Families with children from about three years up want a companion that a child can talk to without a phone or tablet. It should answer questions, tell stories and play music. We want a small table-top talking robot in the form of an astronaut. It needs a dark visor and a face that lights up and shows some feeling. When it is off, the face should disappear.

The child carries it from room to room with one small hand, stands it on a table or shelf, and talks to it from across that room. Talk/power, play/pause, previous, next and chat mode each need a control that a child finds by touch. It works indoors over 2.4 GHz Wi-Fi. It gets dropped, pulled at and poked, and the child must not be able to reach the energy source.

This is a cheap gift product, so cost weighs heavily in every choice. We make toys and small household electronics. We have a tool room, moulding, printing, circuit-board and assembly lines, and regular suppliers of pressed and turned metal, springs, motors, textiles, rubber, foam, cells, loudspeakers and packaging.

| Target or limit | Value |
|---|---|
| Yearly volume | 50,000 |
| Size over everything | at most 160 wide, 115 deep, 210 mm high |
| Mass | at most 320 g |
| Use on one charge | 18 hours of a mixed day, 0.4 W mean |
| Charging | overnight, from the family's Micro-USB lead, 5 V, 1 A; plug body up to 11 x 8 mm |
| Pull on any part a child can grip (EN 71) | 90 N |
| Push on the talk control | 50 N |
| Stability | stands on a 10 degree slope; working any control does not tip it |
| Drop | 0.85 m onto a hard floor, energy source stays enclosed |

**Design reasoning**

**What pulls, pushes and tips it**

The rough loads are 90 N on anything a child can grip, 50 N on the talk key, and the drop. If the toy stops within 1.7 mm after falling 0.85 m, the mean deceleration is 850 / 1.7 = 500 g. I use that for the heavy parts inside.

The quiet load matters as much. A light toy tips when its own buttons are pressed. I plan for 251 g, or 2.46 N, and the lighter it gets, the worse this becomes.

Energy comes next. 0.4 W for 18 hours is 7.2 Wh. One 18650 lithium-ion pack of 3.7 V and 2,000 mAh holds 7.4 Wh, so only a new cell covers the day. Moving arms or a turning head would add character, but even one small servo can draw as much while it runs as the 108 mA mean that I have for everything. Head and arms stay rigid, and the voice and eyes do the acting.

**One split for the whole figure**

The head is 130 wide and 100 deep, on a torso 84 wide. Ears bring the width to 140, and a carry loop brings the height to 190. A separate head and body would each need splitting again, because ears and arms stand out sideways. I split the whole figure once, front to back, through the middle of ears and arms. Every outer form is widest there, so two white ABS shells leave their moulds along one direction.

At 50,000 a year and an assumed 40 s cycle, one cavity per shell runs about 560 hours, so single-cavity tools are enough. Walls are 2 mm with 0.6 degrees of draft. Ribs are 0.95, about half the wall, to keep sink marks off the white outside.

Six 2.6 x 8 screws close the halves from the back. The front bosses enter the rear wells by 3 mm and centre the halves before the 1.5 mm tongue meets its rebate.

The split would draw a seam across the end of each ear and across the underside. Separate ear caps and a base cap avoid that. Each has a flange that the closing shells trap, so none needs a screw. The silicone loop is trapped the same way, by a 32 x 12 foot under the crown.

**Where the heavy things go**

The cell is 69 long. It fits across the torso but not front to back, where the outside is only 64. Lying 30 mm above the table, it keeps the weight low. In the head at speaker height it would raise the centre of mass by 44 x 76 / 251 = 13 mm.

In a drop the cell pulls with 0.044 x 9.81 x 500 = 216 N. It therefore sits in a ribbed cradle in the rear shell, with foam behind it and at both ends, under a screwed saddle.

The 50 mm, 0.5 W speaker will not share the chest with the keys: 50 plus a key field of 26 is more than the roughly 50 mm of chest height. The visor has the front of the head, so the speaker fires backward through 61 holes of 2 mm. The microphone then sits low in front, 93 mm below the speaker and on the opposite side. A silicone boot seals it to the chest.

**Keys that must not push it over**

The toy stands on an oval rubber ring with its rear edge 24.4 behind the middle. Alone, that would give 2.46 x 24.4 = 60 N mm against tipping backward. A tongue of the same rubber therefore reaches 45 behind the middle, on a low heel of the base cap under the plug, and gives 2.46 x 45 = 111 N mm. Keys on the forehead, 150 high, would need 1.2 x 150 = 180 N mm, so they go on the chest.

The highest key is centred at 41. A 1 N tactile switch plus about 0.2 N for the key's spring arm asks for 1.2 x 41 = 49 N mm in the middle of the key, and for about twice that, 98, at the end next to its arm. A 1.6 N switch would ask for 2 x 1.8 x 41 = 148 there and tip it. The 1.2 N push needs a friction of 1.2 / 2.46 = 0.49 at the table, which is why the foot is rubber.

Four arc keys hang on thin arms from one moulded frame, and the talk key slides in the middle. Each switch clicks at 0.3 mm and gives 0.3 more. Two legs on each key stand 0.5 mm off the board and land there, so a hard thumb bypasses the switch. The arc keys swing on their arms, so their switches have moved only about 0.34 when the far leg lands, barely past the click and too close for mouldings good to 0.1. Before release the far legs must be shortened to stand about 0.7 off the board, which gives the switch about 0.47, and then be tried. On the talk key, 50 N over two 1.5 mm leg tips is 14 MPa. A rib on the cell saddle stands 0.1 behind the board and takes the push onward.

**A face that vanishes**

A flat screen wide enough for both eyes would lie about 9 mm behind the middle of the curved visor, and it would cost more than a few LEDs. I plan eight blue LEDs, two for each of four arcs; they are not drawn. Walled pockets in a black baffle keep the arcs apart, and upper and lower arcs switch separately, so the face can blink and smile. Opal polycarbonate caps spread the light. A black mask hides everything else behind a 1.6 mm dark polycarbonate visor.

Screws would show on the visor and glue adds a curing step, so it has four snap tabs. The shortest 1.8 mm tab stands free for about 13 mm behind the visor's rim. Bending it by 0.9 strains it by 1.5 x 1.8 x 0.9 / 13² = 1.4 %, which polycarbonate takes. A pull on the dome draws the hooks inward, so ribs of the rear shell come to stand 0.2 behind the tabs as the halves close. Of the 0.7 hook overlap, 0.5 then remains.

**Boards, leads and assembly**

The main board stands behind the keys and carries switches, microphone, radio and amplifier; the last two are not drawn yet. Its top edge, where the antenna belongs, is 16 mm above the cell. A second board low in the back carries the Micro-USB socket, a 0.5 A charger, also not drawn, and the power slider. A 34 x 9 recess admits the plug body.

Four keyed ribbon leads join boards, cell and speaker. Combs hold all but the cell's short lead near the middle. The slack of the supply and speaker leads folds up into the head, so the halves can stand 80 mm apart while they are plugged.

The rear shell takes speaker, socket board and cell. The front takes the eye unit, diffusers, mask and visor from outside, then the keys and main board from behind. Leads are plugged, loop and caps are laid in, and the halves close. Foot and label go on last. For service, six screws open the housing; the visor comes off only after the rear shell.

**Against the brief**

- Volume: met; 50,000 take about 560 hours per shell tool, and every made plastic, rubber and foam part is moulded or die cut.
- Size: met, 140 x 100 x 190 of the 160 x 115 x 210 allowed.
- Mass: met by estimate, 250 to 275 g; the limit is 320.
- 18 hours: to be tested. Software must rest radio and eyes to reach the mean. Fully awake it draws about 150 mA and lasts 2,000 / 150 = 13 hours. Even at the mean, 7.4 Wh is only 3 % over 7.2, which ageing soon takes, so the pack must become an 18650 of higher capacity.
- Charging: met; 2,000 / 500 = 4 hours plus the taper.
- 90 N pull, ear caps: met, with under 1 MPa of shear in the flange and in the shells' lip that holds it. With all 90 N on a quarter of the rim the flange bends at under 25 MPa, and ABS takes about 40.
- 90 N pull, loop: the cord sees 90 / 49 = 1.8 MPa, but whether the soft foot folds out is to be tested. So are the base cap and the stuck-on foot ring.
- 90 N pull, visor: missed at the worst place. In the middle the hooks should hold. At chin or brow one pair carries nearly everything, and I expect the catches to start denting from about 50 N. Larger catches would need room that the mask and head wall now take. Before release the visor must therefore get a second hold at chin and brow, and 90 N must be tried at both. The model does not have this hold yet: still to be worked out is one that neither shows through the visor nor needs that room.
- 50 N push: leg stress is low; the whole path through board and saddle is to be tested.
- Slope: met by estimate, about 18 degrees where 10 are asked, with the centre of mass near 76 high.
- Tipping by the controls: to be tested. On the oval ring alone, only a light press on the middle of the top key would be safe, 49 against 60 N mm. At the end next to its arm the click needs about twice the force, 98 N mm, and that would topple the toy, as would any hard poke. With the heel the click there stays below the 111 N mm that the foot gives. Even a hard poke at the key's upper edge, 44 high, slides the toy before it tips if the friction is below 45 / 44 = 1.02; this is to be tested, and so is a pull on the heel, which gives a child more to grip. The click next to the arm needs a friction of at least 2 x 1.2 / 2.46 = 0.98, so there the toy may slide away without a click. Lighter switches or longer arms must cure that.
- Energy source out of reach: met while the housing is closed, by six sunk screws that need a screwdriver; the pulls and the drop must show that it stays closed.
- Touch and carrying: to be tried with children. The keys stand 0.8 proud with symbols sunk 0.4, and the loop, 19 wide inside, takes a finger or two.
- Drop, Wi-Fi range, the vanishing face, and loudness and hearing across a room: to be tested.
- Cost: not costed.

design.py (build123d, millimetres) builds the pieces and their assembly, and ends with product, the parts list, where each made piece names the folder of its shop programs. Part 1 of 2:

FILE: design.py
"""Astronaut voice companion for children: two moulded shells, a smoked visor with lit eyes, five keys, a speaker and a cell."""
import math
from functools import cache

from build123d import *

# The shells part at y = 0. Shells, visor, eye pieces and base cap have their origin under the middle of the base.
SIDES = (1, -1)
WALL, DRAFT, RIB = 2.0, 0.6, 0.95
PLAY = 0.2  # between two mouldings, each good to 0.1
LEAD_IN = 0.5
# Round crush ribs, which are hidden, are drawn nearly as flat as the closed shells leave them; at try-out the tool's are raised until they bite by 0.2
CRUSH, CRUSH_R = 0.08, 0.6

# Head: an outline (radius, z) turned about z and flattened to its depth.
HEAD = [(0, 167), (20, 165), (40, 157), (55, 141.5), (63, 122), (65, 103), (62, 83), (53.5, 67), (34, 55), (0, 50)]
HEAD_WIDTH, HEAD_DEPTH = 130, 100
EAR_Z, EAR_R, EAR_X, EAR_ROOT_X, EAR_CROWN, EAR_FLARE, EAR_EDGE, EAR_BLEND = 107.7, 20, 68.3, 50, 1.7, 8, 4, 4
EAR_HOLE_R, EAR_GROOVE_R, EAR_GROOVE_X, EAR_GROOVE, EAR_LEAN = 15.4, 17.2, 66, 1.5, 0.15  # groove for the cap
EAR_KEY = (1.6, 0.8)  # a key in the groove that keeps the cap from turning

# Torso: ovals (z, half width, half depth); shoulders and hands (x, z).
SEAM_Z, SEAM_A, SEAM_B = 7, 38, 29.3
TORSO = [(3, 35.6, 27.3), (SEAM_Z, SEAM_A, SEAM_B), (14, 40.7, 31.4), (24, 41.8, 32.2), (35, 41.4, 31.4), (46, 40.3, 29.3), (57, 39.3, 25.8), (64, 38.7, 23)]
SHOULDER, SHOULDER_R, SHOULDER_BLEND = (43.3, 44.3), 12.5, 5
HAND, HAND_R, HAND_FLARE, HAND_CUFF, HAND_BLEND = (47.2, 27.3), 10.3, 16, 14, 2
NECK_BLEND = 1.5

# Seam and shell screws
TONGUE, TONGUE_H, LIP_PLAY = (1.0, 1.9), 1.5, 0.1
LIP_RUNS = [(17, 62, 131, 170), (30, 64, 42, 85), (44, 64, 15, 43), (30, 41, 12, 18)]  # x0, x1, z0, z1 on each side
SHELL_SCREWS = [(32, 150), (48.5, 77), (29, 15.4)]
SHELL_PILOT_DEPTHS = [15, 15, 12, 12, 17, 17]
SHELL_SCREW, SHELL_BOSS, SHELL_PILOT, SHELL_CLEAR = (2.6, 8), 5.2, 2.1, 2.9
WELL, WELL_WALL, WELL_FLOOR = 5.6, 1.3, 1.8
SPIGOT = 3  # each front boss enters its well this far, and centres the halves before the tongue meets its rebate
WELL_Y = SPIGOT + WELL_FLOOR
SMALL_SCREW, SMALL_BOSS, SMALL_PILOT, SMALL_CLEAR = (2, 6), 4.2, 1.6, 2.2

# Visor: its edge seen from the side (y, z), and the radius at each corner.
VISOR_EDGE = [(-24, 175), (-14, 139), (-29.5, 103), (-8.5, 70), (-34, 61), (-70, 56)]
VISOR_ROUNDS = [40, 24, 8, 50]
VISOR_WALL, MASK_WALL, MASK_FLANGE, FRAME = 1.6, 1.1, 1.4, 10
MASK_OUT = VISOR_WALL + PLAY
MASK_IN = MASK_OUT + MASK_WALL
TABS = [(51.5, 134.5, 25), (54.2, 86, 0)]  # x, z of the outer face and the angle it looks out at
TAB_W, TAB_T, TAB_ROOT_Y, CATCH_Y, BARB, BARB_RAMP = 8, 1.8, -24, -5, 0.9, 3
TAB_ROOM = TAB_T + BARB  # inward from a tab's outer face, so that it can bend
# A rib of the rear half comes behind each tab, through a notch in the mask's hood, and locks its hook on the catch
LOCK_Y, LOCK_W, LOCK_RAMP, LOCK_NOTCH = -6, 4.5, (0.8, 2), 2

# Eyes: two arcs each, on an oval that is a circle on the slope of the face.
EYE_X, EYE_Z, EYE, EYE_STROKE, EYE_BREAK = 27.6, 108, (9.5, 10.5), 4, 1.2
POCKET, POCKET_WALL, DIFFUSER_WALL = (10.1, 11.1), 1.0, 1.0
BAFFLE_Y, BAFFLE_T, BAFFLE_SIZE, BAFFLE_SCREW_X, BAFFLE_RIB = -27, 1.5, (84.8, 31.4), 45, (62, 4)
# A foam ring under each diffuser presses it into the mask, the mask into the visor and the visor onto its hooks
CUSHION, CUSHION_W, CUSHION_T, CUSHION_SQUEEZE = (11.6, 12.6), 3, 3, 1
DIFFUSER_Y = BAFFLE_Y - BAFFLE_T - CUSHION_T + CUSHION_SQUEEZE
EYE_BOARD, EYE_BOARD_SCREW_X = (79, 26, 1.2), 10

# Carry loop
LOOP_Z, LOOP_R, LOOP_CORD, LOOP_LEG_R = 175, 12.2, 2.8, 24
LOOP_FOOT, LOOP_FOOT_Z, LOOP_RIB_X = (32, 12), 161.5, 5

# Keys. The ring is drawn with its webs along x and y, and z toward the user.
KEY_Z, KEY_R, KEY_INNER_R, CENTRE_R, KEY_WEB, KEY_PROUD, KEY_PLAY, SYMBOL_DEPTH = 31, 13.2, 6.9, 4.9, 2.2, 0.8, 0.25, 0.4
KEY_PITCH, KEY_TURN, KEY_WALL, KEY_FACE = 10, 45, 1.0, 1.6
KEY_FLOAT, GUIDE_R, GUIDE = 0.3, 12, (5, 1.2)  # the centre key's free play, and the ribs between the arc keys
ARM_ROOT, ARM_W, ARM_T, ARM_OFF = 18.5, 2.4, 0.9, 3
RING_R, RING_T, RING_LIFT = (19.5, 22), 1.2, 2.6
PEG_R, PEG, PEG_POST, PEG_ANGLES = 21.8, 2, 3.6, (0, 90, 180)
SWITCH, SWITCH_BODY_H, SWITCH_H, PLUNGER, TRAVEL, OVERTRAVEL = 6, 3.5, 5, 3.5, 0.3, 0.3  # 6 x 6 x 5 tactile switch with a soft plunger
# Each key has two legs that land on the board after its switch has clicked and before that has given all its overtravel
STROKE, KEY_LEG, ARC_LEG, CENTRE_LEG_R = 0.5, 1.5, (2, 12.1), 4.9

# Microphone
MIC_HOLE, MIC_HOLE_Z, MIC_CHAMFER_Y = 1.5, 10.6, -30.1
MIC, MIC_Z, MIC_LIFT, MIC_SEAT_Y, BOOT, BOOT_SQUEEZE, BOOT_STRETCH = (6, 2.2), 13.1, 6.6, -27.6, 8, 0.6, 1.06

# Main board: origin behind the centre key, switch side to the front
MAIN_Y, MAIN_T, MAIN_W, MAIN_TOP, MAIN_BOTTOM, MAIN_CORNER, MAIN_TAB = -18.2, 1.6, 49, 24, -20.3, 3, (10, 1.4)
MAIN_SCREWS = [(sx * 20, sz * 16.5) for sx in SIDES for sz in SIDES]
SWITCHES = {"centre": (0, 0), "top": (0, KEY_PITCH), "left": (-KEY_PITCH, 0), "bottom": (0, -KEY_PITCH), "right": (KEY_PITCH, 0)}
SUPPLY_OUT, EYES_OUT, SPEAKER_OUT = (15.5, 9.5), (-15.5, 9.5), (-13.5, 20)
KEY_BACK = SWITCH_H - MAIN_Y

# Socket board: origin midway between socket and slide switch, which face the back
PORT_Z, PORT_Y, PORT_T, PORT_W, PORT_TOP, PORT_BOTTOM, PORT_NOTCH = 17, 21.3, 1.6, 46, 19.5, -5.5, 6
PORT_SCREWS, PORT_RIB_X = [(s * 19, 9) for s in SIDES], 20
USB_X, SLIDER_X, CELL_IN, SUPPLY_IN, SUPPLY_TURN = -10.5, 10.5, (-11.5, 16), (11.5, 16), 180
USB, USB_MOUTH = (8, 2.9, 6.5), (6.9, 1.85)  # Micro-USB B receptacle, Wuerth 614105150721, over its flared rim
PORT_PLAY = 0.4  # round socket and slider: for the screws' holes, the soldering and the moulding
LAMP, LAMP_HOLE, LAMP_TUNNEL, LAMP_GAP = (USB_X, 11.5), 2, 3.8, 1.2  # the charge lamps shine through a hole above the socket
USB_PITCH, USB_LEGS = 0.65, 7.15
SLIDER, SLIDER_KNOB, SLIDER_TRAVEL, SLIDER_PITCH, SLIDER_LEGS = (8.6, 4.3, 4), (2, 4), 2, 2, 8.2
RECESS, RECESS_FLOOR = (34, 9), 1.4  # takes the 11 x 8 body of a Micro-USB plug
RECESS_Y = PORT_Y + USB[2]
PIN_PITCH, HEADER_ENDS, HEADER_D, HEADER_H, HEADER_OFF, HEADER_WALL, PLUG_TOP, PLUG_GRIP = 1.25, 3, 3.2, 4.2, 0.45, 0.4, 5.7, 0.04  # Molex PicoBlade

# The cores of each lead, from pin 1 on: their nets and colours. Every lead is a bonded ribbon, wired pin 1 to pin 1
CORES = {"cell": {"VBAT": "red", "GND": "black", "NTC": "yellow"}, "supply": {"VSYS": "red", "GND": "black", "CHARGING": "white", "FULL": "green"},
         "speaker": {"SPK_P": "red", "SPK_N": "black"}, "eyes": {"VSYS": "red", "UPPER": "blue", "LOWER": "white"}}
# Combs hold the ribbons upright near the middle, so that their slack folds up into the head and away from the seam
CORE, COMB_SLOT, COMB_TOOTH = 0.9, (0.8, 4), 2
NECK_COMB_Y, NECK_COMB_Z, NECK_SLOTS = -4, 58.5, {"eyes": -18.2, "speaker": SPEAKER_OUT[0], "supply": SUPPLY_OUT[0]}
LANE_Y = NECK_COMB_Y - 2.5
COMB_Y, COMB_Z, SUPPLY_SLOT = 23, 77, 13

# Cell, with ribs and retainer for 500 times its weight in a drop. Foam behind it and at both ends takes up packs to 19.5 x 71
CELL_D, CELL_L, CELL_Z, CELL_ROOM = 18.6, 69, 30, 19.8
CRADLE_X, CRADLE_H, PAD_D, PAD_T, PAD_SQUEEZE, PAD_RIB, PAD_RIB_PITCH = (26.5, 30.5), 20.5, 12, 5, 1.3, 9.4, 4
CRADLE_Y, END_X = (size / 2 + PAD_T - PAD_SQUEEZE for size in (CELL_D, CELL_L))
END_WALL = (1.8, 16)
STRAP_W, STRAP_T, STRAP_Y, STRAP_SCREW, STRAP_RIB = 12, 2, 15, 14.9, (10, 1.2)

# Speaker and grille
SPEAKER_D, SPEAKER_H, SPEAKER_RIM, MAGNET, SPEAKER_Z, SPEAKER_Y = 50, 13, 2.5, (22, 5), 106, 40.2
TAG_R, TAG_X, TAG_H = 19, 3, 7.5
GASKET, GASKET_SQUEEZE = (44, 3), 1
CLAMP_SCREW_X, CLAMP_T, CLAMP_W, CLAMP_RIB = 31, 1.6, 12, (1.4, 8)
CLAMP_Y = SPEAKER_Y - SPEAKER_H
GRILLE_HOLE, GRILLE_PITCH, GRILLE_RINGS = 2, 4.6, 4

# Base cap: ovals (z, half width, half depth).
BASE_OUT = [(0.6, 30.4, 25.1), (1.3, 32.8, 26.5), (2.6, 34.9, 27.6), (4.6, 36.7, 28.5), (7.3, 38.1, 29.3)]
BASE_IN = [(2.5, 30.5, 23.6), (3.3, 32.4, 24.6), (5, 33.6, 25.1), (7.5, 34, 25.35), (11, 34.2, 25.5)]
BASE_GAP = 0.2
FLOOR_Z, FLOOR_HOLE, BASE_NECK, BASE_FLANGE, BASE_FLANGE_Z, BASE_NOTCH = 8.7, 2.5, 2.7, 1.6, (9.2, 10.2), 12
BASE_SEAT, BASE_SEAT_Y, BASE_RIBS_Y = 0.7, 14, (16, 24)  # the shells stand on a seat at the front and one at the back, held down by crush ribs
FOOT, FOOT_W, FOOT_T = (29.7, 24.4), 4, 1
HEEL, HEEL_R, HEEL_RIM, HEEL_TOP = (24, 45), 5, 1.2, 4.2  # the foot's tongue (width, reach behind the middle), and the base cap's heel that carries it
LABEL, LABEL_CORNER = (30, 15, 0.1), 1.5


def tan(degrees):
    return math.tan(math.radians(degrees))


def polar(r, degrees):
    return r * math.cos(math.radians(degrees)), r * math.sin(math.radians(degrees))


def at_y(y):
    """The plane at that depth, facing the user, with x and z as its axes."""
    return Plane.XZ.offset(-y)


def both(spots):
    return [(s * x, z) for x, z in spots for s in SIDES]


def post(x, z, d, y0, y1, draft=DRAFT):
    """A boss or core pin along y: d across at y0, growing by the draft toward y1."""
    length, plane = abs(y1 - y0), Plane((x, y0, z), (1, 0, 0), (0, y1 - y0, 0))
    return Solid.make_cone(d / 2, d / 2 + length * tan(draft), length, plane) if draft else Solid.make_cylinder(d / 2, length, plane)


def pilot(x, z, d, y0, y1):
    """The core pin of a screw's pilot hole, with a lead-in at its mouth y0."""
    depth = abs(y1 - y0)
    with BuildPart() as pin:
        with BuildSketch(Plane.XZ):
            Polygon((0, -1), (d / 2 + 0.3, -1), (d / 2 + 0.3, 0), (d / 2, 0.4), (d / 2 - depth * tan(DRAFT), depth), (0, depth), align=None)
        revolve(axis=Axis.Z)
    return Location(Plane((x, y0, z), (1, 0, 0), (0, y1 - y0, 0))) * pin.solid()


def spigot(x, z, d, length, flare):
    """A drafted pin that stands behind the parting, d across at its end. flare: a lead-in round its root, or if negative a chamfer on its end."""
    r, root = d / 2, d / 2 + length * tan(DRAFT)
    side = [(root + flare, 0), (root, flare), (r, length)] if flare > 0 else [(root, 0), (r, length + flare), (r + flare, length)]
    with BuildPart() as pin:
        with BuildSketch(Plane.XZ):
            Polygon((0, 0), *side, (0, length), align=None)
        revolve(axis=Axis.Z)
    return backward(x, 0, z) * pin.solid()


def drafted(x, z, w, h, y0, y1, outline=Rectangle, angle=0, draft=DRAFT):
    """A rib or pocket along y: w by h at y0, growing by the draft toward y1."""
    with BuildPart() as block:
        for y in (y0, y1):
            grow = 2 * abs(y - y0) * tan(draft)
            with BuildSketch(at_y(y)), Locations(Location((x, z), angle)):
                outline(w + grow, h + grow)
        loft(ruled=True)
    return block.solid()


def oval(w, h):
    return Ellipse(w / 2, h / 2)


def cushion(w, h):
    return RectangleRounded(w, h, min(w, h) / 4)


def comb(slots, z, tip, root):
    """A level rib from y = root to y = tip. slots: (x, cores) for each ribbon that it grips."""
    widths = [(x, COMB_SLOT[0] + (cores - 1) * PIN_PITCH) for x, cores in slots]
    left, right = min(x - w / 2 for x, w in widths) - COMB_TOOTH, max(x + w / 2 for x, w in widths) + COMB_TOOTH
    inward = math.copysign(1, root - tip)
    with BuildPart() as rib:
        add(drafted((left + right) / 2, z, right - left, RIB + 0.2, tip, root))
        for x, w in widths:
            add([drafted(x, z, w, 3, tip + inward * COMB_SLOT[1], tip - inward), drafted(x, z, w, 3, tip + inward * LEAD_IN, tip - inward * LEAD_IN, draft=45)], mode=Mode.SUBTRACT)
    return rib.solid()


def turned(outline, x, z, way):
    """The front half of an outline turned about an axis through (x, 0, z) that runs along way (x, z)."""
    axis = Vector(way[0], 0, way[1])
    plane = Plane((x, 0, z), axis, (0, -1, 0))
    return Solid.revolve(plane * outline, 180, Axis(plane.origin, axis))


# ---------------------------------------------------------------- outer form, as front halves

@cache
def head(inset=0.0):
    ends = [Vector(1, 0, 0), Vector(-1, 0, 0)]
    line = Edge.make_spline([Vector(r, 0, z) for r, z in HEAD], ends)
    line = Edge.make_spline([line @ (k / 24) + (line % (k / 24)).cross(Vector(0, -inset, 0)) for k in range(25)], ends)
    flatten = Matrix([[1, 0, 0, 0], [0, (HEAD_DEPTH - 2 * inset) / (HEAD_WIDTH - 2 * inset), 0, 0], [0, 0, 1, 0]])
    dome = Face.revolve(line, 180, -Axis.Z).transform_geometry(flatten)
    return Solid(Shell([dome, Face(Wire([e for e in dome.edges() if e.length > 1]))])).fix()


@cache
def torso(inset=0.0):
    with BuildPart() as barrel:
        for k, (z, a, b) in enumerate(TORSO):
            low, high = TORSO[max(k - 1, 0)], TORSO[min(k + 1, len(TORSO) - 1)]
            da, db = (inset * math.hypot(1, (high[i] - low[i]) / (high[0] - low[0])) for i in (1, 2))
            with BuildSketch(Plane.XY.offset(z)):
                Ellipse(b - db, a - da, rotation=90)
        loft()
        split(bisect_by=Plane.XZ)
    return barrel.solid()


def ears():
    with BuildSketch() as outline:
        Polygon((EAR_ROOT_X, 0), (EAR_X + EAR_CROWN, 0), (EAR_X, EAR_R), (EAR_ROOT_X, EAR_R + (EAR_X - EAR_ROOT_X) * tan(EAR_FLARE)), align=None)
        fillet(outline.vertices().group_by(Axis.Y)[-2], EAR_EDGE)
    return [turned(outline.face(), 0, EAR_Z, (s, 0)) for s in SIDES]


def ear_rooms():
    """The hollow of each ear, with the groove that traps its cap."""
    x0, x1 = EAR_GROOVE_X - EAR_GROOVE / 2, EAR_GROOVE_X + EAR_GROOVE / 2
    back, bore = x0 - EAR_LEAN - KEY_WALL, EAR_R - WALL + (EAR_X - EAR_GROOVE_X) * tan(EAR_FLARE)
    with BuildSketch() as outline:
        Polygon((EAR_ROOT_X, 0), (EAR_X + 4, 0), (EAR_X + 4, EAR_HOLE_R), (x1 + EAR_LEAN, EAR_HOLE_R), (x1, EAR_GROOVE_R), (x0, EAR_GROOVE_R), (x0 - EAR_LEAN, EAR_HOLE_R),
                (back, EAR_HOLE_R), (back - 2 * EAR_LEAN, bore), (EAR_ROOT_X, bore + (EAR_GROOVE_X - EAR_ROOT_X) * tan(EAR_FLARE)), align=None)
    return [turned(outline.face(), 0, EAR_Z, (s, 0)) for s in SIDES]


def shoulders(inset=0.0):
    with BuildSketch() as outline:
        Circle(SHOULDER_R - inset)
        split(bisect_by=Plane.ZX)
    return [turned(outline.face(), s * SHOULDER[0], SHOULDER[1], (s, 0)) for s in SIDES]


def hands(inset=0.0):
    with BuildSketch() as outline:
        with BuildLine():
            fist = CenterArc((0, 0), HAND_R - inset, 90 - HAND_FLARE, 90 + HAND_FLARE)
            cuff = PolarLine(fist @ 0, HAND_CUFF, -HAND_FLARE)
            Polyline(cuff @ 1, ((cuff @ 1).X, 0), fist @ 1)
        make_face()
    return [turned(outline.face(), s * HAND[0], HAND[1], (s * (SHOULDER[0] - HAND[0]), SHOULDER[1] - HAND[1])) for s in SIDES]


def limbs(inset):
    return [torso(inset), head(inset), *shoulders(inset), *hands(inset)]


def level(z):
    """A floor that rises toward the front by the draft."""
    return Plane((0, 0, z), (1, 0, 0), (0, tan(DRAFT), 1))


@cache
def skin():
    with BuildPart() as helmet:
        add([head(), *ears()])
        fillet(helmet.edges(Select.NEW).filter_by(lambda e: e.center().Y < -1), EAR_BLEND)
    with BuildPart() as suit:
        add([torso(), *shoulders()])
        fillet(suit.edges(Select.NEW).filter_by(lambda e: e.center().Y < -1), SHOULDER_BLEND)
        add(hands())
        fillet(suit.edges(Select.NEW).filter_by(lambda e: e.center().Y < -1), HAND_BLEND)
        add(helmet)
        fillet(suit.edges(Select.NEW).filter_by(lambda e: e.center().Y < -1), NECK_BLEND)
        split(bisect_by=level(SEAM_Z))
    return suit.solid()


def loop_cord(r):
    with BuildPart() as cord:
        with BuildSketch(Plane.XY.offset(LOOP_Z)), Locations((LOOP_R, 0)):
            Circle(r)
        revolve(axis=Axis((0, 0, LOOP_Z), (0, -1, 0)), revolution_arc=180)
        for s in SIDES:
            with BuildSketch(Plane.XY.offset(LOOP_Z)), Locations((s * LOOP_R, 0)):
                Circle(r)
            revolve(axis=Axis((s * (LOOP_R - LOOP_LEG_R), 0, LOOP_Z), (0, s, 0)), revolution_arc=45)
        split(bisect_by=Plane.XY.offset(LOOP_FOOT_Z + 1))
    return cord.solid()


def end_walls():
    """A flat wall across each arm, with a lead-in, for the pad on that end of the cell"""
    depth = CELL_D / 2 + 3
    with BuildPart() as wall:
        with BuildSketch(Plane.XY.offset(CELL_Z)):
            Polygon((END_X + PAD_SQUEEZE, 0), (END_X, -3 * LEAD_IN), (END_X - depth * tan(DRAFT), -depth),
                    (END_X + END_WALL[0] + depth * tan(DRAFT), -depth), (END_X + END_WALL[0], 0), align=None)
        extrude(amount=END_WALL[1], both=True)
        add(drafted(END_X, CELL_Z, 10, END_WALL[1], 1, -depth - 1), mode=Mode.INTERSECT)
        mirror(about=Plane.YZ)
    return wall.solids()


@cache
def hollow():
    """The room in either shell, with the openings for base cap, ear caps and loop."""
    with BuildPart() as opening:
        with BuildSketch(Plane.XY.offset(SEAM_Z - 3)):
            Ellipse(SEAM_B - FLOOR_HOLE, SEAM_A - FLOOR_HOLE, rotation=90)
        extrude(amount=FLOOR_Z - SEAM_Z + 4)
        add(loop_cord(LOOP_CORD + LIP_PLAY))
        split(bisect_by=Plane.XZ)
    with BuildPart() as room:
        add(limbs(WALL))
        split(bisect_by=level(FLOOR_Z))
        add(ear_rooms())
        add(opening)
        add(end_walls(), mode=Mode.SUBTRACT)
    return room.solid()


def lip(outer, inner, height, longer=0.0):
    """The band between two depths of the wall that stands behind the parting: the tongue, or its rebate."""
    with BuildSketch(Plane.XZ) as band:
        for inset, mode in ((outer, Mode.ADD), (inner, Mode.SUBTRACT)):
            for body in limbs(inset):
                add([Plane.XZ.to_local_coords(face) for face in body.faces().filter_by(Plane.XZ)], mode=mode)
        with BuildSketch(mode=Mode.INTERSECT):
            for x0, x1, z0, z1 in LIP_RUNS:
                with Locations(both([((x0 + x1) / 2, (z0 + z1) / 2)])):
                    Rectangle(x1 - x0 + 2 * longer, z1 - z0 + 2 * longer)
    return [Solid.extrude(face, (0, height, 0)) for face in band.sketch.faces()]


@cache
def visor_zone(grow=0.0):
    """All that lies in front of the visor's edge; grow moves that edge back."""
    with BuildPart() as zone:
        with BuildSketch(Plane.YZ) as side:
            Polygon(*VISOR_EDGE, (VISOR_EDGE[-1][0], VISOR_EDGE[0][1]), align=None)
            for spot, r in zip(VISOR_EDGE[1:], VISOR_ROUNDS):
                fillet(side.vertices().sort_by_distance((*spot, 0))[0], r)
            if grow:
                offset(amount=grow)
        extrude(amount=HEAD_WIDTH, both=True)
    return zone.solid()


def tab_places():
    """For each visor tab: x points outward from its outer face, y to the back."""
    return [Location((s * x, 0, z), (0, -90 + s * (90 - angle), 0)) for x, z, angle in TABS for s in SIDES]


def at_tabs(*solids):
    return [place * solid for place in tab_places() for solid in solids]


def key_outline(inset=0.0):
    """The arc key between the +x and +y webs."""
    with BuildSketch() as key:
        Circle(KEY_R - inset)
        Circle(KEY_INNER_R + inset, mode=Mode.SUBTRACT)
        with Locations((KEY_WEB / 2 + inset, KEY_WEB / 2 + inset)):
            Rectangle(KEY_R, KEY_R, align=Align.MIN, mode=Mode.INTERSECT)
        fillet(key.vertices(), max(0.8 - inset, 0.3))
    return key.face()


KEYS = Location(Plane.XZ) * Location((0, KEY_Z, 0), (0, 0, KEY_TURN))


def loop_ribs():
    """Two ribs of the front half that carry the loop's foot."""
    with BuildPart() as ribs:
        add([drafted(s * LOOP_RIB_X, LOOP_FOOT_Z + 2, RIB, 10, 0, -24) for s in SIDES])
        add(drafted(0, LOOP_FOOT_Z + 5, LOOP_FOOT[0], 10, -LOOP_FOOT[1] / 2 - LIP_PLAY, 1), mode=Mode.SUBTRACT)
    return ribs.solids()


# ---------------------------------------------------------------- front shell

@cache
def front_outside():
    with BuildPart() as form:
        add(skin())
        add(visor_zone(PLAY), mode=Mode.SUBTRACT)  # the visor goes in by this much more, so that its hooks drop
        add([post(s * BAFFLE_SCREW_X, EYE_Z, SMALL_BOSS + 0.4, BAFFLE_Y, BAFFLE_Y + 3) for s in SIDES])
        add(post(0, MIC_HOLE_Z, MIC_HOLE, MIC_CHAMFER_Y, MIC_CHAMFER_Y - 2, 35), mode=Mode.SUBTRACT)
    return form.solid()


@cache
def front_inside():
    with BuildPart() as window:
        add(head(FRAME))
        add(visor_zone(-4), mode=Mode.SUBTRACT)
    with BuildPart() as room:
        # the frame behind the visor, and its window
        add(hollow())
        add(visor_zone(WALL), mode=Mode.SUBTRACT)
        add(window)
        # bosses for the shell screws, each tied to the wall
        for x, z in both(SHELL_SCREWS):
            outward = math.degrees(math.atan2(z - EYE_Z, x)) if z > SHOULDER[1] else 90 - math.copysign(90, x)
            dx, dz = polar(7, outward)
            add([post(x, z, SHELL_BOSS, 0, -26), drafted(x + dx, z + dz, 14, RIB, -3, -26, angle=outward)], mode=Mode.SUBTRACT)
        add([pilot(x, z, SHELL_PILOT, SPIGOT, -depth) for (x, z), depth in zip(both(SHELL_SCREWS), SHELL_PILOT_DEPTHS)])
        # catches and slots for the visor's tabs
        add(at_tabs(*(drafted(3, k * TAB_W / 3, 8, RIB, CATCH_Y, TAB_ROOT_Y) for k in (-1, 0, 1))), mode=Mode.SUBTRACT)
        slot = TAB_ROOM + MASK_WALL + 0.4
        add(at_tabs(drafted(-slot / 2, 0, slot, TAB_W + 2 * MASK_WALL + 1.1, TAB_ROOT_Y, -1)))
        # bosses for the eye baffle
        add([post(s * BAFFLE_SCREW_X, EYE_Z, SMALL_BOSS, BAFFLE_Y + 7, BAFFLE_Y + 1.5) for s in SIDES], mode=Mode.SUBTRACT)
        add([post(s * BAFFLE_SCREW_X, EYE_Z, SMALL_PILOT - 0.1, BAFFLE_Y - 1, BAFFLE_Y + 8) for s in SIDES])
        # ribs for the loop, keys for the ear caps and combs for the leads
        add(loop_ribs(), mode=Mode.SUBTRACT)
        add([drafted(s * EAR_GROOVE_X, EAR_Z, EAR_GROOVE + 1, EAR_KEY[0], EAR_KEY[1] - EAR_GROOVE_R, -EAR_GROOVE_R - 0.5) for s in SIDES], mode=Mode.SUBTRACT)
        add([comb([(x, len(CORES[name])) for name, x in NECK_SLOTS.items() if x * s > 0], NECK_COMB_Z, NECK_COMB_Y, -34) for s in SIDES], mode=Mode.SUBTRACT)
        # main board bosses, key pegs and the microphone's seat
        add([post(x, KEY_Z + z, SMALL_BOSS, MAIN_Y, -32) for x, z in MAIN_SCREWS], mode=Mode.SUBTRACT)
        add([pilot(x, KEY_Z + z, SMALL_PILOT, MAIN_Y, MAIN_Y - 5.1) for x, z in MAIN_SCREWS])
        seat = MAIN_Y - RING_LIFT - RING_T
        for x, z in (polar(PEG_R, a) for a in PEG_ANGLES):
            add([post(x, KEY_Z + z, PEG_POST, seat, -32), post(x, KEY_Z + z, PEG - 0.3, seat + 2.8, seat - 1, 2)], mode=Mode.SUBTRACT)
        add(post(0, MIC_Z, BOOT + 1, MIC_SEAT_Y, -32), mode=Mode.SUBTRACT)
        add([post(0, MIC_Z, MIC[0] - 0.6, MIC_SEAT_Y - 1.2, MIC_SEAT_Y + 1), post(0, MIC_HOLE_Z, MIC_HOLE, MIC_CHAMFER_Y, MIC_SEAT_Y, 0)])
        # ribs that keep the arc keys from tilting, and windows for the five keys
        for angle in range(KEY_TURN, 360, 90):
            x, z = polar(GUIDE_R, angle)
            add(drafted(x, KEY_Z + z, *GUIDE, -KEY_BACK - PLAY, -34, angle=angle), mode=Mode.SUBTRACT)
        with BuildSketch(Plane(KEYS).offset(KEY_BACK + 3)):
            Circle(CENTRE_R + KEY_PLAY)
            with PolarLocations(0, 4):
                add(key_outline(-KEY_PLAY))
        extrude(amount=8)
    return room.part


@cache
def tongue():
    """It is thinner at its tip, as a lead-in."""
    with BuildPart() as band:
        add(lip(*TONGUE, TONGUE_H))
        rim = band.edges().filter_by(lambda e: e.bounding_box().min.Y > TONGUE_H - 0.01)
        inner = lip(TONGUE[0] + 0.05, WALL, TONGUE_H, 0.1)
        chamfer(rim.filter_by(lambda e: not any(body.is_inside(e @ 0.5) for body in inner)), 0.3)
    return band.solids()


def spigots():
    return [spigot(x, z, SHELL_BOSS - 2 * SPIGOT * tan(DRAFT), SPIGOT, -0.3) for x, z in both(SHELL_SCREWS)]


def make_front_shell():
    with BuildPart() as shell:
        add(front_outside())
        add(spigots())
        add(front_inside(), mode=Mode.SUBTRACT)
        add(tongue())
    return shell.part


# ---------------------------------------------------------------- rear shell

@cache
def rear_outside():
    with BuildPart() as form:
        add(skin().mirror(Plane.XZ))
        for x, z in both(SHELL_SCREWS):
            add([post(x, z, WELL, WELL_Y, 50), post(x, z, SHELL_CLEAR, SPIGOT - 1, WELL_Y + 1, 0)], mode=Mode.SUBTRACT)
        # recess for plug and slider, and the hole of the charge lamps
        add(drafted(0, PORT_Z, *RECESS, RECESS_Y, 36, cushion, draft=3), mode=Mode.SUBTRACT)
        add(post(LAMP[0], PORT_Z + LAMP[1], LAMP_HOLE, RECESS_Y - 1, 36), mode=Mode.SUBTRACT)
        # grille
        with BuildSketch(at_y(HEAD_DEPTH / 2 + 1)), Locations((0, SPEAKER_Z)):
            Circle(GRILLE_HOLE / 2)
            for k in range(1, GRILLE_RINGS + 1):
                with PolarLocations(k * GRILLE_PITCH, 6 * k):
                    Circle(GRILLE_HOLE / 2)
        extrude(amount=7, mode=Mode.SUBTRACT)
    return form.solid()


def tab_locks():
    """The ribs behind the visor's tabs. Each has a ramp that pushes its hook home, and joins the wall behind the tongue"""
    flat, root, end = LOCK_Y + LOCK_RAMP[1], TONGUE_H + LEAD_IN, HEAD_DEPTH / 2
    with BuildPart() as rib:
        with BuildSketch():
            Polygon((-TAB_T - LOCK_W, LOCK_Y), (-TAB_T - LOCK_RAMP[0], LOCK_Y), (-TAB_T, flat), ((root - flat) * tan(DRAFT) - TAB_T, root),
                    (FRAME, root), (FRAME, end), (-TAB_T - LOCK_W - (end - LOCK_Y) * tan(DRAFT), end), align=None)
        extrude(amount=2 * RIB, both=True)
        add(drafted(0, 0, 3 * FRAME, RIB, LOCK_Y, end), mode=Mode.INTERSECT)
    return at_tabs(rib.solid())


def lock_tips():
    """What stands of those ribs in front of the parting."""
    with BuildPart() as tips:
        add(tab_locks())
        split(bisect_by=Plane.XZ)
    return tips.solids()


@cache
def rear_inside():
    ledge = SPEAKER_Y + GASKET[1] - GASKET_SQUEEZE
    with BuildPart() as seat:
        for bore, y in ((SPEAKER_D + 0.4, SPEAKER_Y - SPEAKER_RIM - 1), ((SPEAKER_D + GASKET[0]) / 2 - 1.2, ledge)):
            add(post(0, SPEAKER_Z, bore + 2.2, y, 52))
            add(post(0, SPEAKER_Z, bore, y, 52, -DRAFT), mode=Mode.SUBTRACT)
    with BuildPart() as cradle:
        low, high = SHELL_SCREWS[-1][1], CELL_Z + CRADLE_H
        add([drafted(s * x, (low + high) / 2, RIB, high - low, 0, 30) for x in CRADLE_X for s in SIDES])
        add([drafted(0, CELL_Z, 2 * CELL_L, CELL_ROOM, CRADLE_Y, -1), drafted(0, CELL_Z, 2 * CELL_L, CELL_ROOM, 3 * LEAD_IN, -1, draft=30)], mode=Mode.SUBTRACT)
        # three cross ribs make a grid under each pad, one of them along the line where the cell bears
        add([drafted(x, z, PAD_RIB, RIB, CRADLE_Y, 30) for x, z in both([(sum(CRADLE_X) / 2, CELL_Z + k * PAD_RIB_PITCH) for k in (-1, 0, 1)])])
    with BuildPart() as combs:
        add([comb([(s * TAG_X, 1) for s in SIDES], COMB_Z, COMB_Y, 45), drafted(0, COMB_Z - 3, RIB, 6, COMB_Y + 1, 45)])
        add(comb([(SUPPLY_SLOT, len(CORES["supply"]))], COMB_Z, COMB_Y, 45))
    with BuildPart() as tunnel:
        add(post(LAMP[0], PORT_Z + LAMP[1], LAMP_TUNNEL + 2 * RIB, PORT_Y + LAMP_GAP, 36))
        add(post(LAMP[0], PORT_Z + LAMP[1], LAMP_TUNNEL, PORT_Y + LAMP_GAP, 36, -DRAFT), mode=Mode.SUBTRACT)
    with BuildPart() as room:
        add(hollow().mirror(Plane.XZ))
        add(lip(TONGUE[0] - LIP_PLAY, WALL + 0.5, TONGUE_H + 2 * LIP_PLAY, 0.3))
        add([post(x, z, WELL + 2 * WELL_WALL, 0, 50) for x, z in both(SHELL_SCREWS)], mode=Mode.SUBTRACT)
        add([rib.mirror(Plane.XZ) for rib in loop_ribs()], mode=Mode.SUBTRACT)
        add(tab_locks(), mode=Mode.SUBTRACT)
        add(seat, mode=Mode.SUBTRACT)
        add(cradle, mode=Mode.SUBTRACT)
        add(combs, mode=Mode.SUBTRACT)
        add(tunnel, mode=Mode.SUBTRACT)
        # two ribs back the socket board from edge to edge against the plug's push and pull
        add([drafted(s * PORT_RIB_X, PORT_Z + (PORT_TOP + PORT_BOTTOM) / 2, RIB, PORT_TOP - PORT_BOTTOM, PORT_Y, PORT_Y + 10) for s in SIDES], mode=Mode.SUBTRACT)
        add(drafted(0, PORT_Z, *(v + 2 * RECESS_FLOOR for v in RECESS), RECESS_Y - RECESS_FLOOR, 34, cushion, draft=3), mode=Mode.SUBTRACT)
        # openings for socket and slider, with a lead-in on the inside
        for x, size in ((USB_X, USB[:2]), (SLIDER_X, (SLIDER_KNOB[0] + SLIDER_TRAVEL, SLIDER_KNOB[0]))):
            with BuildSketch(at_y(RECESS_Y - RECESS_FLOOR + LEAD_IN)) as opening, Locations((x, PORT_Z)):
                RectangleRounded(*(v + 2 * PORT_PLAY for v in size), PORT_PLAY)
            extrude(amount=-RECESS_FLOOR)
            extrude(opening.sketch, amount=2 * LEAD_IN, taper=-45)
        # bosses (x, z, y of the top, depth of the pilot) for speaker clamp, cell retainer and socket board
        bosses = [*((s * CLAMP_SCREW_X, SPEAKER_Z, CLAMP_Y, 10) for s in SIDES), *((0, CELL_Z + s * STRAP_SCREW, STRAP_Y, 10) for s in SIDES),
                  *((x, PORT_Z + z, PORT_Y, 5.2) for x, z in PORT_SCREWS)]
        add([post(x, z, SMALL_BOSS, y, y + 18) for x, z, y, depth in bosses], mode=Mode.SUBTRACT)
        add([pilot(x, z, SMALL_PILOT, y, y + depth) for x, z, y, depth in bosses])
        # sockets for the front half's spigots
        add([spigot(x, z, SHELL_BOSS + 2 * LIP_PLAY, SPIGOT, LEAD_IN) for x, z in both(SHELL_SCREWS)])
    return room.part


def make_rear_shell():
    with BuildPart() as shell:
        add(rear_outside())
        add(rear_inside(), mode=Mode.SUBTRACT)
        add(lock_tips())
    return shell.part


# ---------------------------------------------------------------- face

def visor_tabs():
    """Four snap tabs with a lead-in ramp"""
    hook, tip = CATCH_Y, CATCH_Y + BARB_RAMP
    with BuildPart() as tab:
        with BuildSketch():
            Polygon((0, TAB_ROOT_Y), (0, hook), (BARB, hook), (BARB - 0.05, hook + 0.5), (-PLAY, tip), (0.2 - TAB_T, tip), (-TAB_T, TAB_ROOT_Y), align=None)
        extrude(amount=TAB_W, both=True)
        add(drafted(0, 0, 10, TAB_W - 0.6, tip + 1, TAB_ROOT_Y - 1), mode=Mode.INTERSECT)
    return at_tabs(tab.solid())


@cache
def visor_inside():
    with BuildPart() as room:
        add(head(VISOR_WALL))
        add(at_tabs(drafted(2.5 - TAB_T, 0, 5, TAB_W, -10, -40)), mode=Mode.SUBTRACT)
    return room.solid()


def make_visor():
    with BuildPart() as tabs:
        add(visor_tabs())
        add(head(VISOR_WALL / 2), mode=Mode.INTERSECT)
    with BuildPart() as visor:
        add(head())
        add(visor_zone(-MASK_FLANGE), mode=Mode.INTERSECT)
        add(visor_inside(), mode=Mode.SUBTRACT)
        add(tabs)
    return visor.part


def eye_arcs(sides, inset=0.0):
    with BuildSketch() as eye:
        Circle(EYE[1] - inset)
        Circle(EYE[1] - EYE_STROKE + inset, mode=Mode.SUBTRACT)
        Rectangle(3 * EYE[1], EYE_BREAK + 2 * inset, mode=Mode.SUBTRACT)
        fillet(eye.vertices(), 1.2 - inset)
    narrow = Matrix([[EYE[0] / EYE[1], 0, 0, 0], [0, 1, 0, 0], [0, 0, 1, 0]])
    arcs = [Face(arc.outer_wire().transform_geometry(narrow)) for arc in eye.faces()]
    return [Solid.extrude(forward(s * EYE_X, BAFFLE_Y, EYE_Z) * arc, (0, -HEAD_DEPTH / 4, 0)) for arc in arcs for s in sides]


def tab_channel(wall, outer, zone):
    """The room of each visor tab, grown by wall. Behind the zone it reaches only so far (outer) beyond the tab's outer face"""
    end = CATCH_Y + BARB_RAMP + 0.5 + wall
    with BuildPart() as beyond:
        add(at_tabs(drafted(outer + 5, 0, 10, 3 * TAB_W, end + 1, TAB_ROOT_Y - 4, draft=-DRAFT)))
        add(zone, mode=Mode.SUBTRACT)
    with BuildPart() as channel:
        add(at_tabs(drafted(4 - TAB_ROOM - wall, 0, 8, TAB_W + 0.3 + 2 * wall, end, TAB_ROOT_Y - 12)))
        add(beyond, mode=Mode.SUBTRACT)
    return channel.part


@cache
def tab_rooms():
    return tab_channel(0, BARB - 0.1, visor_zone(-MASK_FLANGE))


def make_eye_mask():
    """A black liner that lets only the four arcs through the visor. The visor's rim traps its flange."""
    with BuildPart() as front:
        add(visor_zone(-MASK_FLANGE))
        add(head(MASK_OUT), mode=Mode.SUBTRACT)
    with BuildPart() as hoods:  # they keep the white shell from showing behind the visor's tabs
        add(tab_channel(MASK_WALL, -0.35, visor_zone()))
        add(head(MASK_OUT + MASK_WALL / 2), mode=Mode.INTERSECT)
    with BuildPart() as mask:
        add(head(LIP_PLAY))
        add(visor_zone(), mode=Mode.INTERSECT)
        add(front, mode=Mode.SUBTRACT)
        add(head(MASK_IN), mode=Mode.SUBTRACT)
        add(hoods)
        add(tab_rooms(), mode=Mode.SUBTRACT)
        # a notch in each hood lets the rear half's rib through
        add(at_tabs(drafted(LEAD_IN - TAB_T - LOCK_W / 2, 0, LOCK_W, LOCK_NOTCH, LOCK_Y - 1, 0)), mode=Mode.SUBTRACT)
        add(eye_arcs(SIDES), mode=Mode.SUBTRACT)
    return mask.part


def pocket(side, grow):
    return drafted(side * EYE_X, EYE_Z, *(2 * (v + grow) for v in POCKET), -HEAD_DEPTH / 2, BAFFLE_Y + 1, oval, draft=1)


def diffuser_outside():
    with BuildPart() as arcs:
        add(eye_arcs([1], PLAY))
        add(head(MASK_OUT), mode=Mode.INTERSECT)
    with BuildPart() as cap:
        add(pocket(1, POCKET_WALL + PLAY + DIFFUSER_WALL))
        add(head(MASK_IN), mode=Mode.INTERSECT)
        add(arcs)
        split(bisect_by=at_y(DIFFUSER_Y))
    return cap.part


def diffuser_inside():
    with BuildPart() as room:
        add(pocket(1, POCKET_WALL + PLAY))
        add(head(MASK_IN + DIFFUSER_WALL), mode=Mode.INTERSECT)
    return room.part


@cache
def make_right_diffuser():
    """An opal cap on the light pocket, with two arcs that fill the mask's windows. Its skirt stands on the foam ring."""
    with BuildPart() as cap:
        add(diffuser_outside())
        add(diffuser_inside(), mode=Mode.SUBTRACT)
    return cap.part


def make_left_diffuser():
    with BuildPart() as cap:
        add(mirror(make_right_diffuser(), Plane.YZ, mode=Mode.PRIVATE))
    return cap.part


def oval_ring(outer, width, thickness):
    with BuildPart() as ring:
        with BuildSketch():
            Ellipse(*outer)
            Ellipse(*(v - width for v in outer), mode=Mode.SUBTRACT)
        extrude(amount=thickness)
    return ring.part


def make_eye_cushion():
    return oval_ring([v + CUSHION_W for v in CUSHION], CUSHION_W, CUSHION_T)


@cache
def light_pockets():
    with BuildPart() as pockets:
        add([pocket(s, 0) for s in SIDES])
        add(drafted(0, EYE_Z, HEAD_WIDTH, RIB, BAFFLE_Y + 2, -HEAD_DEPTH / 2 - 1), mode=Mode.SUBTRACT)
    return pockets.solids()


def make_eye_baffle():
    """A walled light pocket for each arc"""
    with BuildPart() as baffle:
        add([pocket(s, POCKET_WALL) for s in SIDES])
        add(head(MASK_IN + DIFFUSER_WALL + PLAY), mode=Mode.INTERSECT)
        split(bisect_by=at_y(BAFFLE_Y - BAFFLE_T))
        with BuildSketch(at_y(BAFFLE_Y)), Locations((0, EYE_Z)):
            RectangleRounded(*BAFFLE_SIZE, 14)
            SlotCenterToCenter(2 * BAFFLE_SCREW_X, 6.4)
            RectangleRounded(9, 6, 1, mode=Mode.SUBTRACT)
            with GridLocations(2 * BAFFLE_SCREW_X, 0, 2, 1):
                Circle(SMALL_CLEAR / 2, mode=Mode.SUBTRACT)
        extrude(amount=BAFFLE_T)
        add(light_pockets(), mode=Mode.SUBTRACT)
        # a rib on each side of the board stiffens the plate against the foam
        add([drafted(0, EYE_Z + s * (EYE_BOARD[1] / 2 + 1.2), BAFFLE_RIB[0], RIB, BAFFLE_Y + BAFFLE_RIB[1], BAFFLE_Y - 0.5) for s in SIDES])
        add([post(s * EYE_BOARD_SCREW_X, EYE_Z, SMALL_BOSS, BAFFLE_Y - 7, BAFFLE_Y - 1) for s in SIDES])
        add([pilot(s * EYE_BOARD_SCREW_X, EYE_Z, SMALL_PILOT, BAFFLE_Y, BAFFLE_Y - 5.8) for s in SIDES], mode=Mode.SUBTRACT)
    return baffle.part


# ---------------------------------------------------------------- ears, loop and base

def make_ear_cap():
    """z points out of the head."""
    r, flange, half = EAR_HOLE_R - LIP_PLAY, EAR_GROOVE_R - PLAY, (EAR_GROOVE - PLAY) / 2
    rim, top = EAR_X + EAR_CROWN * (1 - r / EAR_R) - EAR_GROOVE_X + 0.3, EAR_X + EAR_CROWN - EAR_GROOVE_X
    with BuildPart() as cap:
        with BuildSketch(Plane.XZ) as section:
            with BuildLine():
                dome = TangentArc((0, top), (r, rim), tangent=(1, 0))
                under = TangentArc((0, top - WALL), (r - 1.6, rim - WALL + 0.1), tangent=(1, 0))
                Polyline(dome @ 1, (r, half + EAR_LEAN), (flange, half), (flange, -half), (r - 1.4, -half - EAR_LEAN), under @ 1)
                Line(under @ 0, dome @ 0)
            make_face()
            fillet(section.vertices().sort_by_distance((r, rim, 0))[0], 0.6)
        revolve(axis=Axis.Z)
        # four crush ribs, which the shells squeeze as they close, and a notch for the key
        with PolarLocations(EAR_GROOVE_R + CRUSH / 2 - CRUSH_R, 4, 45):
            Cylinder(CRUSH_R, 2 * half)
        with Locations((0, -EAR_GROOVE_R)):
            Box(EAR_KEY[0] + 2 * PLAY, 2 * (EAR_KEY[1] + PLAY), 2 * EAR_GROOVE, mode=Mode.SUBTRACT)
    return cap.part


def make_carry_loop():
    with BuildPart() as crown:
        add([head(WALL), head(WALL).mirror(Plane.XZ)])
    with BuildPart() as loop:
        # the foot lies under the crown
        with BuildSketch(Plane.XY.offset(LOOP_FOOT_Z)):
            RectangleRounded(*LOOP_FOOT, 2)
        extrude(amount=6)
        add(crown, mode=Mode.INTERSECT)
        add(loop_cord(LOOP_CORD))
    return loop.part


def dish(rows):
    with BuildPart() as form:
        for z, a, b in rows:
            with BuildSketch(Plane.XY.offset(z)):
                Ellipse(a, b)
        loft()
    return form.solid()


def base_disc(inset, z0, z1):
    with BuildPart() as disc:
        with BuildSketch(Plane.XY.offset(z0)):
            Ellipse(SEAM_A - inset, SEAM_B - inset)
        extrude(amount=z1 - z0)
    return disc.solid()


def below(z):
    """All that lies under the level floors of both halves, which rise by the draft from z at the parting."""
    reach = 2 * SEAM_A
    with BuildPart() as room:
        with BuildSketch(Plane.YZ):
            Polygon((-reach, -reach), (reach, -reach), (reach, z + reach * tan(DRAFT)), (0, z), (-reach, z + reach * tan(DRAFT)), align=None)
        extrude(amount=reach, both=True)
    return room.solid()


def base_notch():
    """It clears the microphone's boot, at the front only, so that the cap goes in with its heel at the back"""
    return Solid.make_box(BASE_NOTCH, SEAM_B, 3, Plane((-BASE_NOTCH / 2, -SEAM_B, FLOOR_Z - 0.3)))


def base_heel():
    """A low heel under the plug, which keeps a push on the keys from tipping the toy."""
    bottom = BASE_OUT[0][0]
    with BuildPart() as heel:
        with BuildSketch(Plane.XY.offset(bottom)), Locations((0, HEEL[1] / 2)):
            RectangleRounded(HEEL[0] + 2 * HEEL_RIM, HEEL[1] + 2 * HEEL_RIM, HEEL_R + HEEL_RIM)
        extrude(amount=HEEL_TOP - bottom, taper=-DRAFT)
        fillet(heel.faces().sort_by(Axis.Z)[-1].edges(), 1)
    return heel.solid()


def make_base_cap():
    bottom, shoulder = BASE_OUT[0][0], SEAM_Z - BASE_GAP
    with BuildPart() as seats:  # they slope as the shells' underside does
        add(base_disc(BASE_SEAT, shoulder, FLOOR_Z))
        add(below(SEAM_Z), mode=Mode.INTERSECT)
        Box(3 * SEAM_A, 2 * BASE_SEAT_Y, 3 * FLOOR_Z, mode=Mode.SUBTRACT)
    with BuildPart() as ribs:
        with Locations([(0, s * y, FLOOR_Z + y * tan(DRAFT) - CRUSH + CRUSH_R) for y in BASE_RIBS_Y for s in SIDES]):
            Cylinder(CRUSH_R, 2 * SEAM_A, rotation=(0, 90, 0))
        add(base_disc(BASE_FLANGE + PLAY, shoulder, BASE_FLANGE_Z[1]), mode=Mode.INTERSECT)
    with BuildPart() as cap:
        add(dish(BASE_OUT))
        add(below(shoulder), mode=Mode.INTERSECT)
        # neck and flange, which the shells close round
        add([base_disc(BASE_NECK, shoulder - 1, BASE_FLANGE_Z[0]), base_disc(BASE_FLANGE, *BASE_FLANGE_Z)])
        add(base_heel())
        add(seats)
        add(ribs)
        add(dish(BASE_IN), mode=Mode.SUBTRACT)
        add(base_notch(), mode=Mode.SUBTRACT)
        # recesses for foot and label
        add(make_foot(PLAY), mode=Mode.SUBTRACT)
        with BuildSketch():
            RectangleRounded(LABEL[0] + 1, LABEL[1] + 1, 2)
        extrude(amount=bottom + 2 * LABEL[2], mode=Mode.SUBTRACT)
    return cap.part


def make_foot(grow=0.0):
    """An oval ring with a tongue under the heel; grow makes it larger all round, for its recess."""
    with BuildPart() as foot:
        with BuildSketch():
            Ellipse(*(v + grow for v in FOOT))
            with Locations((0, HEEL[1] / 2)):
                RectangleRounded(HEEL[0] + 2 * grow, HEEL[1] + 2 * grow, HEEL_R + grow)
            Ellipse(*(v - FOOT_W - grow for v in FOOT), mode=Mode.SUBTRACT)
        extrude(amount=FOOT_T)
    return foot.part


def make_rating_label():
    with BuildPart() as label:
        with BuildSketch():
            RectangleRounded(*LABEL[:2], LABEL_CORNER)
        extrude(amount=LABEL[2])
    return label.part


# ---------------------------------------------------------------- keys

def chest(inset):
    """The torso as the keys see it."""
    return KEYS.inverse() * torso(inset)


def engraving(symbols):
    """Upright symbols, sunk into the faces of the keys."""
    with BuildPart() as cut:
        with BuildSketch(Plane.XY.offset(KEY_BACK)):
            add(symbols.rotate(Axis.Z, -KEY_TURN))
        extrude(amount=12)
        add(chest(SYMBOL_DEPTH - KEY_PROUD), mode=Mode.SUBTRACT)
    return cut.part


def key_prisms(inset):
    """The four arc keys from their backs forward: true to size at the chest, wider at the back."""
    length = 12
    key = Solid.make_loft([Pos(0, 0, KEY_BACK + h) * key_outline(inset + (h - 8) * tan(2 * DRAFT)).outer_wire() for h in (0, length)], ruled=True)
    return [key.rotate(Axis.Z, 90 * k) for k in range(4)]


def key_legs(spots, top):
    """The legs that end a key's stroke on the board, up to that height"""
    length = top + MAIN_Y - STROKE
    return [Solid.make_cone(KEY_LEG / 2, KEY_LEG / 2 + length * tan(DRAFT), length, Plane((x, y, STROKE - MAIN_Y))) for x, y in spots]


ARC_LEGS = [polar(math.hypot(*ARC_LEG), 90 * k + s * math.degrees(math.atan2(*ARC_LEG))) for k in range(4) for s in SIDES]
CENTRE_LEGS = [polar(s * CENTRE_LEG_R, 90 - KEY_TURN) for s in SIDES]

def make_key_ring():
    """Four arc keys, each on a springy arm. The frame stands on three pegs and is backed by the board."""
    with BuildSketch() as symbols:
        for name, way in (("left", 180), ("right", 0)):
            with Locations(SWITCHES[name]), GridLocations(0, 3.4, 1, 2):
                RegularPolygon(1.6, 3, rotation=way)
        with Locations(SWITCHES["top"]):
            with Locations((-1.5, 0)):
                RegularPolygon(1.7, 3)
            with Locations((1.5, 0)), GridLocations(1.3, 0, 2, 1):
                Rectangle(0.6, 3)
        with Locations(SWITCHES["bottom"]):
            for spot, r in (((-1.3, 0.3), 1.6), ((1.9, -0.4), 1.2)):
                with Locations(spot):
                    Circle(r)
                    Circle(r - 0.6, mode=Mode.SUBTRACT)
    with BuildPart() as pockets:
        add(key_prisms(KEY_WALL))
        add(chest(KEY_FACE - KEY_PROUD), mode=Mode.INTERSECT)
        # a rib across each pocket presses the switch
        with PolarLocations(KEY_PITCH, 4, 45), Locations((0, 0, KEY_BACK - 1)):
            Wedge(10, 14, 1, 0, -0.15, 10, 1.15, rotation=(90, 0, 0), align=(Align.CENTER, Align.MIN, Align.CENTER), mode=Mode.SUBTRACT)
        add(key_legs(ARC_LEGS, KEY_BACK + 12), mode=Mode.SUBTRACT)
    with BuildPart() as ring:
        add(key_prisms(0))
        add(chest(-KEY_PROUD), mode=Mode.INTERSECT)
        fillet(ring.edges().filter_by(lambda e: e.bounding_box().min.Z > KEY_BACK + 2), 0.4)
        add(pockets, mode=Mode.SUBTRACT)
        add(engraving(symbols.sketch), mode=Mode.SUBTRACT)
        # legs, arms and frame
        add(key_legs(ARC_LEGS, KEY_BACK))
        frame_z = RING_LIFT - MAIN_Y
        with BuildSketch(Plane.XY.offset(KEY_BACK)), PolarLocations(0, 4), Locations((KEY_R - KEY_WALL, ARM_OFF)):
            Rectangle(ARM_ROOT - KEY_R + KEY_WALL + 1, ARM_W, align=(Align.MIN, Align.CENTER))
        extrude(amount=ARM_T)
        with BuildSketch(Plane.XY.offset(frame_z)), PolarLocations(0, 4), Locations((ARM_ROOT, ARM_OFF)):
            Rectangle(2.2, ARM_W + 0.8, align=(Align.MIN, Align.CENTER))
        extrude(amount=KEY_BACK + ARM_T - frame_z, taper=1)
        with BuildSketch(Plane.XY.offset(frame_z)):
            Circle(RING_R[1])
            Circle(RING_R[0], mode=Mode.SUBTRACT)
            Polygon((0, 0), polar(50, 196), polar(50, 270), align=None, mode=Mode.SUBTRACT)
        extrude(amount=RING_T)
        eyes = [polar(PEG_R, a - KEY_TURN) for a in PEG_ANGLES]
        with BuildSketch(Plane.XY.offset(frame_z + RING_T)), Locations(eyes):
            Circle(PEG / 2 + 1.25)
        extrude(amount=LIP_PLAY - RING_T - RING_LIFT, taper=1)
        with Locations([(*eye, frame_z) for eye in eyes]):
            Cone(PEG / 2 + 0.15, PEG / 2, 8, mode=Mode.SUBTRACT)
    return ring.part


def make_centre_key():
    with BuildSketch() as symbol:
        Circle(2.4)
        Circle(1.7, mode=Mode.SUBTRACT)
        with Locations((0, 2)):
            Rectangle(1.9, 3, mode=Mode.SUBTRACT)
            Rectangle(0.7, 2.2)
    up = (Align.CENTER, Align.CENTER, Align.MIN)
    with BuildPart() as collar:  # it lies behind the chest
        with BuildSketch(Plane.XY.offset(KEY_BACK)):
            Circle(CENTRE_R + 0.95)
        extrude(amount=10, taper=DRAFT)
        add(chest(WALL).moved(Pos(0, 0, -KEY_FLOAT)), mode=Mode.INTERSECT)
    with BuildPart() as pocket_:
        with BuildSketch(Plane.XY.offset(KEY_BACK)):
            Circle(CENTRE_R - KEY_WALL)
        extrude(amount=12, taper=DRAFT)
        add(chest(KEY_FACE - KEY_PROUD), mode=Mode.INTERSECT)
        with Locations((0, 0, KEY_BACK - 1)):
            Wedge(12, 14, 1, 0, -0.15, 12, 1.15, rotation=(90, 0, 0), align=(Align.CENTER, Align.MIN, Align.CENTER), mode=Mode.SUBTRACT)
    with BuildPart() as key:
        with BuildSketch(Plane.XY.offset(KEY_BACK + 4)):
            Circle(CENTRE_R)
        extrude(amount=8, taper=DRAFT)
        add(chest(-KEY_PROUD), mode=Mode.INTERSECT)
        fillet(key.faces().sort_by(Axis.Z)[-1].edges(), 0.6)
        add(collar)
        add(pocket_, mode=Mode.SUBTRACT)
        add(engraving(symbol.sketch), mode=Mode.SUBTRACT)
        add(key_legs(CENTRE_LEGS, KEY_BACK))
        # a lug between two arc keys keeps it upright
        with Locations((CENTRE_R + 2, 0, KEY_BACK)):
            Box(4, 1.4, 2.5, align=up)
    return key.part


def make_microphone_boot():
    """It stands on the board, and its step sets the microphone's height for soldering. The chest then squeezes it, 0.6 short of the microphone"""
    length, r, neck = MAIN_Y - MIC_SEAT_Y + BOOT_SQUEEZE, MIC[0] / 2 / BOOT_STRETCH, MIC[0] / 2 - 0.7
    with BuildPart() as boot:
        with BuildSketch(Plane.XZ):
            Polygon((neck + 0.15, 0), (BOOT / 2 + 0.1, 0), (BOOT / 2, length), (r, length), (r, MIC_LIFT), (neck, MIC_LIFT), align=None)
        revolve(axis=Axis.Z)
    return boot.part


# ---------------------------------------------------------------- speaker and cell

def make_speaker():
    """z = 0 is the rim that lies on the gasket."""
    r, neck = SPEAKER_D / 2, SPEAKER_H - MAGNET[1]
    with BuildPart() as speaker:
        with BuildSketch(Plane.XZ):
            with BuildLine():
                Polyline((6, 4.5), (r - 3.5, 0.8), (r - 3.5, 0), (r, 0), (r, SPEAKER_RIM), (r - 2.5, SPEAKER_RIM), (MAGNET[0] / 2 + 2, neck),
                         (MAGNET[0] / 2, neck), (MAGNET[0] / 2, SPEAKER_H - 0.5), (MAGNET[0] / 2 - 0.5, SPEAKER_H), (0, SPEAKER_H), (0, 2.5))
                TangentArc((0, 2.5), (6, 4.5), tangent=(1, 0))
            make_face()
        revolve(axis=Axis.Z)
        with Locations((0, -TAG_R, TAG_H - 2.5)):
            Box(4 * TAG_X, 4, 3)
            with GridLocations(2 * TAG_X, 0, 2, 1):
                Box(2, 2.5, 5)
    return speaker.part


def make_speaker_gasket():
    with BuildPart() as gasket:
        with BuildSketch():
            Circle(SPEAKER_D / 2)
            Circle(GASKET[0] / 2, mode=Mode.SUBTRACT)
        extrude(amount=GASKET[1])
    return gasket.part


def make_speaker_clamp():
    """A ribbed bridge over the magnet. z = 0 lies on the magnet and the bosses."""
    with BuildPart() as clamp:
        with BuildSketch():
            RectangleRounded(2 * CLAMP_SCREW_X + 8, CLAMP_W, 2)
            Circle(MAGNET[0] / 2 + 1.6)
            with GridLocations(2 * CLAMP_SCREW_X, 0, 2, 1):
                Circle(SMALL_CLEAR / 2, mode=Mode.SUBTRACT)
        extrude(amount=CLAMP_T)
        with BuildSketch():
            Circle(MAGNET[0] / 2 + 1.3)
            Circle(MAGNET[0] / 2 + 0.2, mode=Mode.SUBTRACT)
        extrude(amount=-2)
        with BuildSketch(Plane.XY.offset(CLAMP_T)), GridLocations(0, CLAMP_W - 3, 1, 2):
            Rectangle(2 * CLAMP_SCREW_X + 4, CLAMP_RIB[0])
        extrude(amount=CLAMP_RIB[1], taper=DRAFT)
    return clamp.part


def make_cell():
    with BuildPart() as cell:
        Cylinder(CELL_D / 2, CELL_L)
        fillet(cell.edges().filter_by(GeomType.CIRCLE), 1)
    return cell.part


def make_cell_pad():
    with BuildPart() as pad:
        with BuildSketch():
            Circle(PAD_D / 2)
        extrude(amount=PAD_T)
    return pad.part


def arch(wall=0.0):
    """A round-topped tunnel along x, whose crown lies on the cell; wall makes it larger."""
    with BuildPart() as form:
        with BuildSketch(Plane.YZ):
            with BuildLine():
                crown = CenterArc((0, STRAP_Y + (CELL_D - CELL_ROOM) / 2), CELL_ROOM / 2 + wall, 2, 176)
                sides = [PolarLine(crown @ t, STRAP_Y + 1, -90 + s * 2) for t, s in ((0, 1), (1, -1))]
                Line(sides[0] @ 1, sides[1] @ 1)
            make_face()
        extrude(amount=CELL_L / 2, both=True)
    return form.part


def make_cell_retainer():
    """A saddle over the cell. z = 0 lies on the bosses, and the cell runs along x."""
    with BuildPart() as saddle:
        with BuildSketch():
            Rectangle(STRAP_W, 2 * STRAP_W + 4)
        extrude(amount=STRAP_Y + CELL_D, taper=1)
        add(arch(STRAP_T), mode=Mode.INTERSECT)
        with BuildSketch():
            RectangleRounded(STRAP_W + 1, 2 * STRAP_SCREW + 6.4, 3)
            with GridLocations(0, 2 * STRAP_SCREW, 1, 2):
                Circle(SMALL_CLEAR / 2, mode=Mode.SUBTRACT)
        extrude(amount=STRAP_T)
        # a rib on the crown backs the main board behind the keys
        top = STRAP_Y - MAIN_Y - MAIN_T - LIP_PLAY
        with BuildSketch(Plane.XY.offset(top)):
            Rectangle(*STRAP_RIB)
        extrude(amount=STRAP_Y - top, taper=-1)
        add(arch(), mode=Mode.SUBTRACT)
    return saddle.part


# ---------------------------------------------------------------- boards and what is soldered to them

def header_pins(poles, at=(0, 0)):
    return [(at[0] + (k - (poles - 1) / 2) * PIN_PITCH, at[1]) for k in range(poles)]


USB_PINS = [((k - 2) * USB_PITCH, 0.22 - k % 2) for k in range(5)]
USB_FEET = [(s * USB_LEGS / 2, 0) for s in SIDES]
SLIDER_PINS = [(k * SLIDER_PITCH, 0) for k in (-1, 0, 1)]
SLIDER_FEET = [(s * SLIDER_LEGS / 2, 0) for s in SIDES]
MIC_PINS = [(s * 0.95, 1) for s in SIDES]


def shifted(spots, x, y):
    return [(u + x, v + y) for u, v in spots]
